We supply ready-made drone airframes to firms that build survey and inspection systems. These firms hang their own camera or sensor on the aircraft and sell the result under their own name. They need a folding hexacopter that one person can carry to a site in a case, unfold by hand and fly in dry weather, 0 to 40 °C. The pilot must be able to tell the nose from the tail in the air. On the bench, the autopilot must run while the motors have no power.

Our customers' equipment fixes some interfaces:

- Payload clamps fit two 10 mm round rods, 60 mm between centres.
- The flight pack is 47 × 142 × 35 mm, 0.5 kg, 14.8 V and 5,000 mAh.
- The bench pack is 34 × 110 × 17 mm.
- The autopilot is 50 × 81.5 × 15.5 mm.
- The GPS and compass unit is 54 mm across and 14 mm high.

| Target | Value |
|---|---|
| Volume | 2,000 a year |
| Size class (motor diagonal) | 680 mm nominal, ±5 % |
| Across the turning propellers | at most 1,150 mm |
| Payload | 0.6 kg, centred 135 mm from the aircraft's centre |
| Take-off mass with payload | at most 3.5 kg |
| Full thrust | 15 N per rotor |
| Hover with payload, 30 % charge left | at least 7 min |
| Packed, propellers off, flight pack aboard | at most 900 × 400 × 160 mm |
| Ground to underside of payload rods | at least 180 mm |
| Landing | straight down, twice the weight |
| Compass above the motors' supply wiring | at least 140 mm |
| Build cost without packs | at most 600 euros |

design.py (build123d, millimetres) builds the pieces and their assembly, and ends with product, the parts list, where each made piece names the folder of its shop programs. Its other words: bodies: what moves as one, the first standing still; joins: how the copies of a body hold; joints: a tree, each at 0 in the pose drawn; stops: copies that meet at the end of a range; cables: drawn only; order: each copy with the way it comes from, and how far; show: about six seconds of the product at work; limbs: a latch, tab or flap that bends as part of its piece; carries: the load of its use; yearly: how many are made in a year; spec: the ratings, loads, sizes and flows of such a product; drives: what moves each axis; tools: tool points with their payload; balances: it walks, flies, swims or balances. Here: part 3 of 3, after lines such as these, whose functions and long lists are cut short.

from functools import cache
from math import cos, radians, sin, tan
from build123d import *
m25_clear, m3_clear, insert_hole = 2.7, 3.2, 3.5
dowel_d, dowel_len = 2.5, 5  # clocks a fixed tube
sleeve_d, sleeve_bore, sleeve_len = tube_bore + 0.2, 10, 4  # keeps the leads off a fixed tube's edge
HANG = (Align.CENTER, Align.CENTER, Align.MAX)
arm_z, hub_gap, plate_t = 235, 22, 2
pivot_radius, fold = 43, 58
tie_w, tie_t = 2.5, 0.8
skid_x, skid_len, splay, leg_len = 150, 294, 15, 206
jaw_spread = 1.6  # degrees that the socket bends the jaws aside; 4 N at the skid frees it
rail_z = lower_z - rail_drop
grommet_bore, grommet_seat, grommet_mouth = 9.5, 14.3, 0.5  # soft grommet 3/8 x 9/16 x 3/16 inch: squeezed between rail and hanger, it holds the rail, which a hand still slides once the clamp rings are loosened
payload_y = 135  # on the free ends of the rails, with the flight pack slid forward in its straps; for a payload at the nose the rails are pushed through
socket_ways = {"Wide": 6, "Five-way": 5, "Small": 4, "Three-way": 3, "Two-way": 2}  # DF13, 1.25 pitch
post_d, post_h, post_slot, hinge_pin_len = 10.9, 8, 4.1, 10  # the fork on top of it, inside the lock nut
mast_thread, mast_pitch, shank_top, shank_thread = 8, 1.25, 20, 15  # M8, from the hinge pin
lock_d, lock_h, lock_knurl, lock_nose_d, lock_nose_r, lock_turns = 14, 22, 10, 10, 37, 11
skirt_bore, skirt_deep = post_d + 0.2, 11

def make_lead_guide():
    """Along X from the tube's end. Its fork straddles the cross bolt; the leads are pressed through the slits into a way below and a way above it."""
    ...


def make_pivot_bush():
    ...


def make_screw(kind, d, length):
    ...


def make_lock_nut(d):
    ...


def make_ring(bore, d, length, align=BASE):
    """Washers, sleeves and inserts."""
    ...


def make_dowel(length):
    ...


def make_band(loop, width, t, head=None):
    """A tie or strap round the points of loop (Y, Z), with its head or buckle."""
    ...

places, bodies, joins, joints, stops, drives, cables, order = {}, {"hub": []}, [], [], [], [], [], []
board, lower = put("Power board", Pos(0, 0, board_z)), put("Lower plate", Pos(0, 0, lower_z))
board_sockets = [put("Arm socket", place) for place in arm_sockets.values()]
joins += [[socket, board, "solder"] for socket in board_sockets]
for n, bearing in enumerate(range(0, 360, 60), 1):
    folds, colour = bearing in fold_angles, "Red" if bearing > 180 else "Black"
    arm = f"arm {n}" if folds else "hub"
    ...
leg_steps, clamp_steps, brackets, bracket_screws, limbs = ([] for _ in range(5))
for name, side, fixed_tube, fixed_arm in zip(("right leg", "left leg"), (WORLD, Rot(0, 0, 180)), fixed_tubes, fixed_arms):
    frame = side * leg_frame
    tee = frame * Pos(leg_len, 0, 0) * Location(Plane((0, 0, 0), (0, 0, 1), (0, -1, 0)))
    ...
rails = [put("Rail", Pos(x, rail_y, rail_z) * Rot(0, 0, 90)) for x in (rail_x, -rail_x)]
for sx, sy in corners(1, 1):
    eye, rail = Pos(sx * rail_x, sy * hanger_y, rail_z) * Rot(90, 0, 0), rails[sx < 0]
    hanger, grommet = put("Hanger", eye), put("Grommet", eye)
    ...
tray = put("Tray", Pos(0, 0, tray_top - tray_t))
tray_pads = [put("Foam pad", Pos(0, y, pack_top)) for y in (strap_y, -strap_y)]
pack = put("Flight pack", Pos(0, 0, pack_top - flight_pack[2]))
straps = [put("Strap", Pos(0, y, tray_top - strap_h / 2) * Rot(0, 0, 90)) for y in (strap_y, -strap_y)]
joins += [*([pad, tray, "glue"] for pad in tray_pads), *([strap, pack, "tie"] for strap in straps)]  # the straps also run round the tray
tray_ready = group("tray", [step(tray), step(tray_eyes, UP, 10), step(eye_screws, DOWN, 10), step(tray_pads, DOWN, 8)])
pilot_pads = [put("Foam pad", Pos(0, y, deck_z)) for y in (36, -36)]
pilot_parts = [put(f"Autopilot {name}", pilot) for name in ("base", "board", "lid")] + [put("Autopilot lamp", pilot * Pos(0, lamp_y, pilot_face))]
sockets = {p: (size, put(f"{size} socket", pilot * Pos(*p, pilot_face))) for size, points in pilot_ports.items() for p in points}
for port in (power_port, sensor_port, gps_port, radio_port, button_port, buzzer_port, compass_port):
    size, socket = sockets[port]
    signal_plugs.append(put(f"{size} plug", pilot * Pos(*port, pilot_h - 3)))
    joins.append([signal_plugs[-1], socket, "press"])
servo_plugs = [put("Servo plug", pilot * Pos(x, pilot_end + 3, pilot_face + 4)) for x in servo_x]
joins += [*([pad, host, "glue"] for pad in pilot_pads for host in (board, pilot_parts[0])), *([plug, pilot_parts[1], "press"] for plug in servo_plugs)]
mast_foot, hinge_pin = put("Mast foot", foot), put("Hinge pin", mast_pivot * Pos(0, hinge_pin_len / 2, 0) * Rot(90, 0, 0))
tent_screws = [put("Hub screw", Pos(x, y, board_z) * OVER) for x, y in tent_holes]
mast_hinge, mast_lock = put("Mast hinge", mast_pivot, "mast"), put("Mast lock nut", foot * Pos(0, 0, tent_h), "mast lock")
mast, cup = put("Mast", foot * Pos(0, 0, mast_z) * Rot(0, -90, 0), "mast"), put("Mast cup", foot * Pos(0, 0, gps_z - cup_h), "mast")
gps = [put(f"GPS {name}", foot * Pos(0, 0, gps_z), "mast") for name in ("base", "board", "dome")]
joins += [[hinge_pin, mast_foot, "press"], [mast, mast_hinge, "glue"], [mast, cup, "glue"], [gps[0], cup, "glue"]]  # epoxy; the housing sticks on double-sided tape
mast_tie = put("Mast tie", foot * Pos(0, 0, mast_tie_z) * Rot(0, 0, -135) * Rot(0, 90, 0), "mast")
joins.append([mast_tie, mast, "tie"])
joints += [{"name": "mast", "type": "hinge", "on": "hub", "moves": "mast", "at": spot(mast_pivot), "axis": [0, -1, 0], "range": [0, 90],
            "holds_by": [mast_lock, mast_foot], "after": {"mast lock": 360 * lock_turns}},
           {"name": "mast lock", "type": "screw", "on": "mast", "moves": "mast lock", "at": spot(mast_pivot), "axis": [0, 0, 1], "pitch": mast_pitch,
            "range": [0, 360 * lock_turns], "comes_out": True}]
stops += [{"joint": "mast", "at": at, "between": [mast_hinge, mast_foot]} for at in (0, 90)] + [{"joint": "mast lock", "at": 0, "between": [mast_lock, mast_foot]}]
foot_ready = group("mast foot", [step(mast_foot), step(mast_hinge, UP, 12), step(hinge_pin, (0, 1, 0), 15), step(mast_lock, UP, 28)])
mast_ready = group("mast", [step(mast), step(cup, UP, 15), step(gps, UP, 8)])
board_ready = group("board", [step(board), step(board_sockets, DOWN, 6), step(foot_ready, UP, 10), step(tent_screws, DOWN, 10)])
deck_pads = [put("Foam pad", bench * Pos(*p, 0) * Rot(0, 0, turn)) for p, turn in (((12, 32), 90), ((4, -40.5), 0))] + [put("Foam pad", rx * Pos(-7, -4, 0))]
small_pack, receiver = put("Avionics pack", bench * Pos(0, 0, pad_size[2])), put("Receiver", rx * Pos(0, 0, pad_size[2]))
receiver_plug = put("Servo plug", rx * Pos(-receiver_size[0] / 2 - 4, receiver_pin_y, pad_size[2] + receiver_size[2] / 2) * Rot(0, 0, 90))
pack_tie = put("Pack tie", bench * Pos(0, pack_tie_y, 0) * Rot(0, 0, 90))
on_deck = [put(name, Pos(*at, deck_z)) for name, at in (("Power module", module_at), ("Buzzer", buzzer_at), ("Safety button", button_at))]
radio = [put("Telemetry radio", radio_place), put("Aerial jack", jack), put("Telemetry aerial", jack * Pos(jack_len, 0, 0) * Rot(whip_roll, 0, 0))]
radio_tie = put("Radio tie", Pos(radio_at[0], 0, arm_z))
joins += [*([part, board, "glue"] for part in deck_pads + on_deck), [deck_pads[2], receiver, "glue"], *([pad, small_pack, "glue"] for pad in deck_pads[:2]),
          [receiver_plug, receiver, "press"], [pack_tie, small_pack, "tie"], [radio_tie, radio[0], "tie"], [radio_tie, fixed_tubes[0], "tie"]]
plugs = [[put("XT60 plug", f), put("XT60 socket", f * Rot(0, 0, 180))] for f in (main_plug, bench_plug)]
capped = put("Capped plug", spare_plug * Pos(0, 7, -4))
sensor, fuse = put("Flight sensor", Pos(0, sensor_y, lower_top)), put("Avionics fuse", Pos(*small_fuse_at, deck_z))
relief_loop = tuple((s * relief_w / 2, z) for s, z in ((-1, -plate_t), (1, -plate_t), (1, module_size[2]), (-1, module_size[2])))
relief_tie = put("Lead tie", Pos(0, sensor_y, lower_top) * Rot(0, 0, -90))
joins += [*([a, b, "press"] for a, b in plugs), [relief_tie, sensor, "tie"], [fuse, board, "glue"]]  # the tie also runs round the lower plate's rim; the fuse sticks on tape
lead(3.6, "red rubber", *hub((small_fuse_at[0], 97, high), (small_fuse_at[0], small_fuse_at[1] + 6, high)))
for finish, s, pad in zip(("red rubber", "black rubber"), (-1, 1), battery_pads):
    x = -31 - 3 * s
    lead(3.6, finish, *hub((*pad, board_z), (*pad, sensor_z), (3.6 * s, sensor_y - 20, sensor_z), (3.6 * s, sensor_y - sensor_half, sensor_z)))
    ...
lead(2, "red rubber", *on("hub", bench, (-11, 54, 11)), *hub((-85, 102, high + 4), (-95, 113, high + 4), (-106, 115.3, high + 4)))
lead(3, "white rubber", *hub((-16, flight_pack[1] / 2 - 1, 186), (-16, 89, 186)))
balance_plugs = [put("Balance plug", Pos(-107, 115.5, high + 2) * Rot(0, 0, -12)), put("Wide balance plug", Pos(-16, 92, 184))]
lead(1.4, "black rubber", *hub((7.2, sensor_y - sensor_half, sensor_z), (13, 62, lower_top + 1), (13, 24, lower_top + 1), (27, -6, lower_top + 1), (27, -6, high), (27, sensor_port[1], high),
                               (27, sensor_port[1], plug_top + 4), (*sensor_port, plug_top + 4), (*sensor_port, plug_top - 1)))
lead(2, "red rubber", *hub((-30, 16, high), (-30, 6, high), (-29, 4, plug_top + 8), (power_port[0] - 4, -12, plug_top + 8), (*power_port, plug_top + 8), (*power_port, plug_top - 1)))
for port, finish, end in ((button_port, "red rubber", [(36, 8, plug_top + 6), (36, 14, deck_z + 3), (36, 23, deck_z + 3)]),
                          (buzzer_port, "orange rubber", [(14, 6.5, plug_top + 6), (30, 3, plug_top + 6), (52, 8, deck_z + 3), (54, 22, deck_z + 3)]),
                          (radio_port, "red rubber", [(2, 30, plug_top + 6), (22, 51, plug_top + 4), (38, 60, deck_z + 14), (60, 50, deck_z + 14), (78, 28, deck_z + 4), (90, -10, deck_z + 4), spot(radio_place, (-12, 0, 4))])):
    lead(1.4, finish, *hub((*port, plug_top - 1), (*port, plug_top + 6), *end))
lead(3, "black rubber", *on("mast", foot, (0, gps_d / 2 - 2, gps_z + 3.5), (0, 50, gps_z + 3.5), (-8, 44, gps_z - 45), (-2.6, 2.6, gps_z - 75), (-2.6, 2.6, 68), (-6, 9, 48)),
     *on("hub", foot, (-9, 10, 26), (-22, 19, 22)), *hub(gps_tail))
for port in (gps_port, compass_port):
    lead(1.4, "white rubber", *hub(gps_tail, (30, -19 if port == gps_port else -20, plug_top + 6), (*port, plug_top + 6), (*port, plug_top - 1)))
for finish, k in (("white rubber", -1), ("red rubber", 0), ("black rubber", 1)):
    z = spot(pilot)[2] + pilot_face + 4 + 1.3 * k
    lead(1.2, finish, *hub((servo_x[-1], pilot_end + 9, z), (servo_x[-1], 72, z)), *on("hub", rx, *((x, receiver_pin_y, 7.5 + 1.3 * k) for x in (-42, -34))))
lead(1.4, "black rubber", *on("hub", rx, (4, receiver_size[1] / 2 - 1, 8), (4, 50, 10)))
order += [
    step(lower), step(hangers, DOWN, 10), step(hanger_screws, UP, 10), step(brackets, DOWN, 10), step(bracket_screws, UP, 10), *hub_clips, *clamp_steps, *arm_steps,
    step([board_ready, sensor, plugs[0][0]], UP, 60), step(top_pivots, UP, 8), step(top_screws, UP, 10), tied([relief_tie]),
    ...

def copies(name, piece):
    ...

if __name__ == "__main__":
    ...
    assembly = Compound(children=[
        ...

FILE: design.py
        *copies("Lead tie", make_band(relief_loop, 3.6, tie_t, (0, -plate_t - 2.4))),  # Lead tie
        *copies("Cable sleeve", make_ring(sleeve_bore, sleeve_d, sleeve_len)),  # Cable sleeve
        *copies("Lead guide", make_lead_guide()),  # Lead guide
        *copies("Dowel", make_dowel(dowel_len)),  # Dowel
        *copies("Hinge pin", make_dowel(hinge_pin_len)),  # Hinge pin
        *copies("Pivot bush", make_pivot_bush()),  # Pivot bush
        *copies("Insert 3", make_ring(2.5, insert_hole, 3, HANG)),  # Insert 3
        *copies("Insert 4", make_ring(2.5, insert_hole, 4, HANG)),  # Insert 4
        *copies("Hub screw", make_screw("button", 2.5, 6)),  # Hub screw
        *copies("Screw 5", make_screw("button", 2.5, 5)),  # Screw 5
        *copies("Screw 6", make_screw("button", 2.5, 6)),  # Screw 6
        *copies("Screw 8", make_screw("button", 2.5, 8)),  # Screw 8
        *copies("Screw 10", make_screw("button", 2.5, 10)),  # Screw 10
        *copies("Bolt 20", make_screw("button", 2.5, 20)),  # Bolt 20
        *copies("Bolt 25", make_screw("button", 2.5, 25)),  # Bolt 25
        *copies("Bolt 30", make_screw("button", 2.5, 30)),  # Bolt 30
        *copies("Lock nut", make_lock_nut(2.5)),  # Lock nut
        *copies("Motor screw", make_screw("button", 3, 5)),  # Motor screw
        *copies("Adapter screw", make_screw("cap", 2.5, 6)),  # Adapter screw
    ])

CARBON = "phenolic laminate"
NYLON, ACETAL, ALLOY = "PA6-GF30", "acetal (POM)", "aluminium 6061-T6"
BLACK, RED, WEAVE, GREEN = "#2b2d30 plastic", "#e0343a plastic", "#3a3c3f plastic", "#9dbb72 anodised aluminium"
AUTOPILOT, GPS = "Pixhawk autopilot 5 V 1.5 W", "GPS and compass module 5 V 0.3 W"
STATOR, RADIO = "wound motor stator 3508, 12 slots, 640 rpm/V, 14.8 V 20 A", "telemetry radio 5 V 0.5 W with aerial"
CONTROLLER = "brushless speed controller 30 A, 2 to 6 cells, with MR30 socket, current limit and thermal cut-out"


def made(folder, material, finish, **more):
    return {"folder": folder, "material": material, "finish": finish, **more}


def unit(name, material, finish, grams, **more):
    return {"bought": name, "material": material, "finish": finish, "grams": grams, **more}


def thread(male, d, pitch, start, end):
    return {"male": male, "d": d, "pitch": pitch, "from": list(start), "to": list(end)}


rotors = lambda angle: {f"rotor {n}": angle for n in range(1, 7)}
folding = lambda angle: {f"fold {n}": angle for n in (2, 3, 5, 6)}
jaws = lambda angle: {limb["name"]: angle for limb in limbs}
legs = lambda angle: {"right leg": angle, "left leg": angle}

product = {
    "name": "Folding hexacopter 680",
    "yearly": 2000,
    "pieces": {
        "Power board": made("power_board", "FR4", "#26292d plastic"),
        "Lower plate": made("lower_plate", CARBON, WEAVE),
        "Upper clamp": made("upper_clamp", ALLOY, "aluminium"),
        "Lower clamp": made("lower_clamp", ALLOY, "aluminium"),
        "Red clip": made("clip", ACETAL, RED, flexible=True),
        "Black clip": made("clip", ACETAL, BLACK, flexible=True),
        "Leg clip": made("leg_clip", ACETAL, RED, flexible=True),
        **{f"{colour} {name}": made(name.replace(" ", "_"), NYLON, finish) for colour, finish in (("Red", RED), ("Black", BLACK)) for name in ("root block", "mount body", "mount cap")},
        **{name: made(name.lower().replace(" ", "_"), CARBON, WEAVE) for name in ("Folding tube", "Fixed tube", "Leg tube", "Skid", "Rail", "Mast", "Motor plate", "Cheek", "Tray")},
        "Motor base": made("motor_base", ALLOY, GREEN),
        "Rotor cap": made("rotor_cap", ALLOY, GREEN),
        "Propeller adapter": made("adapter", ALLOY, GREEN),
        "Flux ring": made("flux_ring", "mild steel S235", "blackened steel"),
        "Shaft": made("shaft", "stainless steel 420", "steel"),
        "Clockwise propeller": made("clockwise_propeller", "beech", "beech"),
        "Anticlockwise propeller": made("anticlockwise_propeller", "beech", "beech"),
        "Leg bracket": made("leg_bracket", NYLON, RED),
        "Tee half": made("tee_half", NYLON, BLACK),
        "Buffer": made("buffer", "rubber EPDM", "black rubber"),
        "Hanger": made("hanger", ALLOY, "aluminium"),
        "Rail ring": made("rail_ring", ALLOY, "aluminium"),
        "Tray eye": made("tray_eye", "PA6", BLACK),
        "Foam pad": made("foam_pad", "foam", "white plastic"),
        "Mast foot": made("mast_foot", ALLOY, "aluminium"),
        "Mast hinge": made("mast_hinge", ALLOY, "aluminium", threads=[thread(True, mast_thread, mast_pitch, (0, 0, shank_top - shank_thread), (0, 0, shank_top))]),
        "Mast lock nut": made("mast_lock_nut", ALLOY, "aluminium", threads=[thread(False, mast_thread, mast_pitch, (0, 0, skirt_deep), (0, 0, lock_h))]),  # its thread is greased
        "Mast cup": made("mast_cup", ALLOY, "aluminium"),
        "Lead guide": made("lead_guide", "rubber EPDM", "black rubber"),
        "Pivot bush": made("pivot_bush", "brass C360", "brass"),
        "Stator core": unit(STATOR, "steel", "dark grey paint", 22),
        "Stator winding": unit(STATOR, "copper", "copper", 16),
        "Lead sleeve": unit(STATOR, "PVC", "black plastic", 0.2),
        "Wave washer": unit("wave washer 4.1 x 5.6 x 0.12, three turns of 2.5 waves, crest to crest, free height 1.2, 5 N at 0.7", "spring steel", "steel", 0.01, flexible=True),
        "Magnet": unit("arc magnet N45SH 7 x 8 x 1.5", "neodymium", "chrome", 0.6),
        "Bearing outer ring": {"bought": "BEARING 684"},
        "Bearing inner ring": {"bought": "BEARING 684"},
        "Shaft washer": unit("brass shim washer 4 x 6 x 0.5", "brass", "brass", 0.07),
        "Cable sleeve": unit("rubber hose 10 x 14, cut 4 long", "rubber", "black rubber", 0.4),
        "Dowel": {"bought": f"ISO2338 {dowel_d}x{dowel_len}"},
        "Hinge pin": {"bought": f"ISO2338 {dowel_d}x{hinge_pin_len}"},
        "Circlip": {"bought": "DIN6799 3.2"},
        "Propeller washer": unit("aluminium propeller washer 6.1 x 14 x 1.6", "aluminium", GREEN, 0.5),
        "Propeller nut": {"bought": "ISO7040 M6"},
        "Speed controller": unit(CONTROLLER, "FR4", "black plastic", 26),
        "Reversed controller": unit(f"{CONTROLLER}, set to reverse", "FR4", "black plastic", 26),
        "Motor plug": unit("MR30 plug, male, three poles, 30 A", "PA6", "black plastic", 1.2),
        "Arm socket": unit("XT30PW board socket, female, 30 A", "brass", "#e9c545 plastic", 1.2),
        "Arm plug": unit("XT30U plug, male, 30 A", "PA6", "#e9c545 plastic", 0.9),
        "Mast tie": unit("cable tie 2.5 x 100", "PA6", "black plastic", 0.1),
        "Controller tie": unit("cable tie 2.5 x 100", "PA6", "black plastic", 0.3),
        "Radio tie": unit("cable tie 2.5 x 120", "PA6", "black plastic", 0.3),
        "Pack tie": unit("cable tie 3.6 x 200", "PA6", "black plastic", 0.8),
        "Strap": unit("hook and loop strap 16 x 250", "fabric", "black fabric", 4),
        "Grommet": unit(f"grommet {grommet_bore} x {grommet_seat} x 4.8, 40 Shore A", "rubber", "black rubber", 1.1),
        "Flight pack": unit("lithium polymer battery 4S 14.8 V 5000 mAh 30C with balance lead", "plastic", "#2f7d4f plastic", 500),
        "Avionics pack": unit("lithium polymer battery 2S 7.4 V 2150 mAh with balance lead", "plastic", "#f2c33c plastic", 130),
        "Autopilot base": unit(AUTOPILOT, "ABS", "#2c3038 plastic", 7),
        "Autopilot lid": unit(AUTOPILOT, "ABS", "#2c3038 plastic", 8),
        "Autopilot board": unit(AUTOPILOT, "FR4", "#1d3b2a plastic", 19),
        "Autopilot lamp": unit(AUTOPILOT, "PC", "#6fb2ff plastic", 0.5),
        **{f"{size} socket": unit(AUTOPILOT, "PA6", "white plastic", 0.05 * ways) for size, ways in socket_ways.items()},
        **{f"{size} plug": unit(f"DF13 plug, {ways} ways", "PA6", "white plastic", 0.1) for size, ways in socket_ways.items()},
        "Servo plug": unit("servo plug, three ways at 2.54", "PA6", "black plastic", 0.4),
        "GPS base": unit(GPS, "ABS", "#45484d plastic", 4),
        "GPS dome": unit(GPS, "ABS", "#45484d plastic", 4),
        "GPS board": unit(GPS, "FR4", "green plastic", 18),
        "Power module": unit("power module 5.3 V 2.25 A with current sensor", "FR4", "#b9bab0 plastic", 12),
        "Receiver": unit("radio control receiver 2.4 GHz 5 V 0.5 W", "ABS", "black plastic", 13),
        "Buzzer": unit("piezo buzzer 30 mm 5 V", "ABS", "#3a3e44 plastic", 4),
        "Safety button": unit("safety push button with lamp 3.3 V", "ABS", "black plastic", 2),
        "Telemetry radio": unit(RADIO, "FR4", "#5f9a82 plastic", 6),
        "Aerial jack": unit(RADIO, "brass", "brass", 1),
        "Telemetry aerial": unit(RADIO, "ABS", "black plastic", 6),
        "XT60 plug": unit("XT60 plug, male, 60 A, 180 A peak", "PA6", "#e9c545 plastic", 3.5),
        "XT60 socket": unit("XT60 plug, female, 60 A, 180 A peak", "PA6", "#e9c545 plastic", 3.5),
        "Capped plug": unit("XT60 plug, female, with cap", "PA6", "black plastic", 4),
        "Balance plug": unit("JST-XH plug, three ways", "PA6", "white plastic", 0.3),
        "Wide balance plug": unit("JST-XH plug, five ways", "PA6", "white plastic", 0.4),
        "Flight sensor": unit("voltage and current sensor, 2 to 6 cells, 180 A, 3.3 V outputs, sleeved", "FR4", "black plastic", 9),
        "Avionics fuse": unit("low-profile mini blade fuse 5 A 32 V, soldered in line and sleeved", "copper", "black plastic", 0.8),
        "Lead tie": unit("cable tie 3.6 x 100", "PA6", "black plastic", 0.4),
        **{f"Insert {length}": {"bought": f"INSERT M2.5x{length}"} for length in (3, 4)},
        **{f"{kind} {length}": {"bought": f"ISO7380 M2.5x{length}", "finish": "blackened steel"} for kind, lengths in (("Screw", (5, 6, 8, 10)), ("Bolt", (20, 25, 30))) for length in lengths},
        "Hub screw": {"bought": "ISO7380 M2.5x6", "finish": "zinc steel"},
        # Screws that end in a tapped hole take threadlocker, of a grade that is safe on nylon; M2.5 is tightened to 0.2 N m
        "Lock nut": {"bought": "ISO10511 M2.5"},
        "Motor screw": {"bought": "ISO7380 M3x5", "finish": "blackened steel"},
        "Adapter screw": {"bought": "ISO4762 M2.5x6", "finish": "blackened steel"},
    },
    "bodies": bodies,
    "joins": joins,
    "joints": sorted(joints, key=lambda joint: joint["name"].startswith("rotor")),
    "stops": stops,
    "limbs": limbs,
    "drives": drives,
    "tools": [{"on": rails[0], "at": [0, payload_y, rail_z], "payload_kg": 0.6}],
    "balances": True,
    "cables": cables,
    "order": order,
    "show": [{"move": {**rotors(1800), **jaws(jaw_spread)}, "seconds": 2.5, "steady": True}, {"move": {**rotors(2250), **legs(90 - splay), "mast lock": 360 * lock_turns}, "seconds": 1.2},
             {"move": {**folding(fold), **jaws(0), "mast": 90}, "seconds": 1.2}, {"move": {**folding(0), **jaws(jaw_spread), "mast": 0}, "seconds": 1},
             {"move": {**legs(0), "mast lock": 0}, "seconds": 0.8}],
    "carries": [{"on": rails, "newtons": 6}],
    "spec": {"grams": 2540, "volts": 14.8,  # estimate: 2.4 kg ready to fly, and the avionics pack
             "loads": [{"on": f"Motor base-{n}", "newtons": 15, "way": [0, 0, 1]} for n in (1, 2)]},  # full thrust on a fixed and a folding arm
}
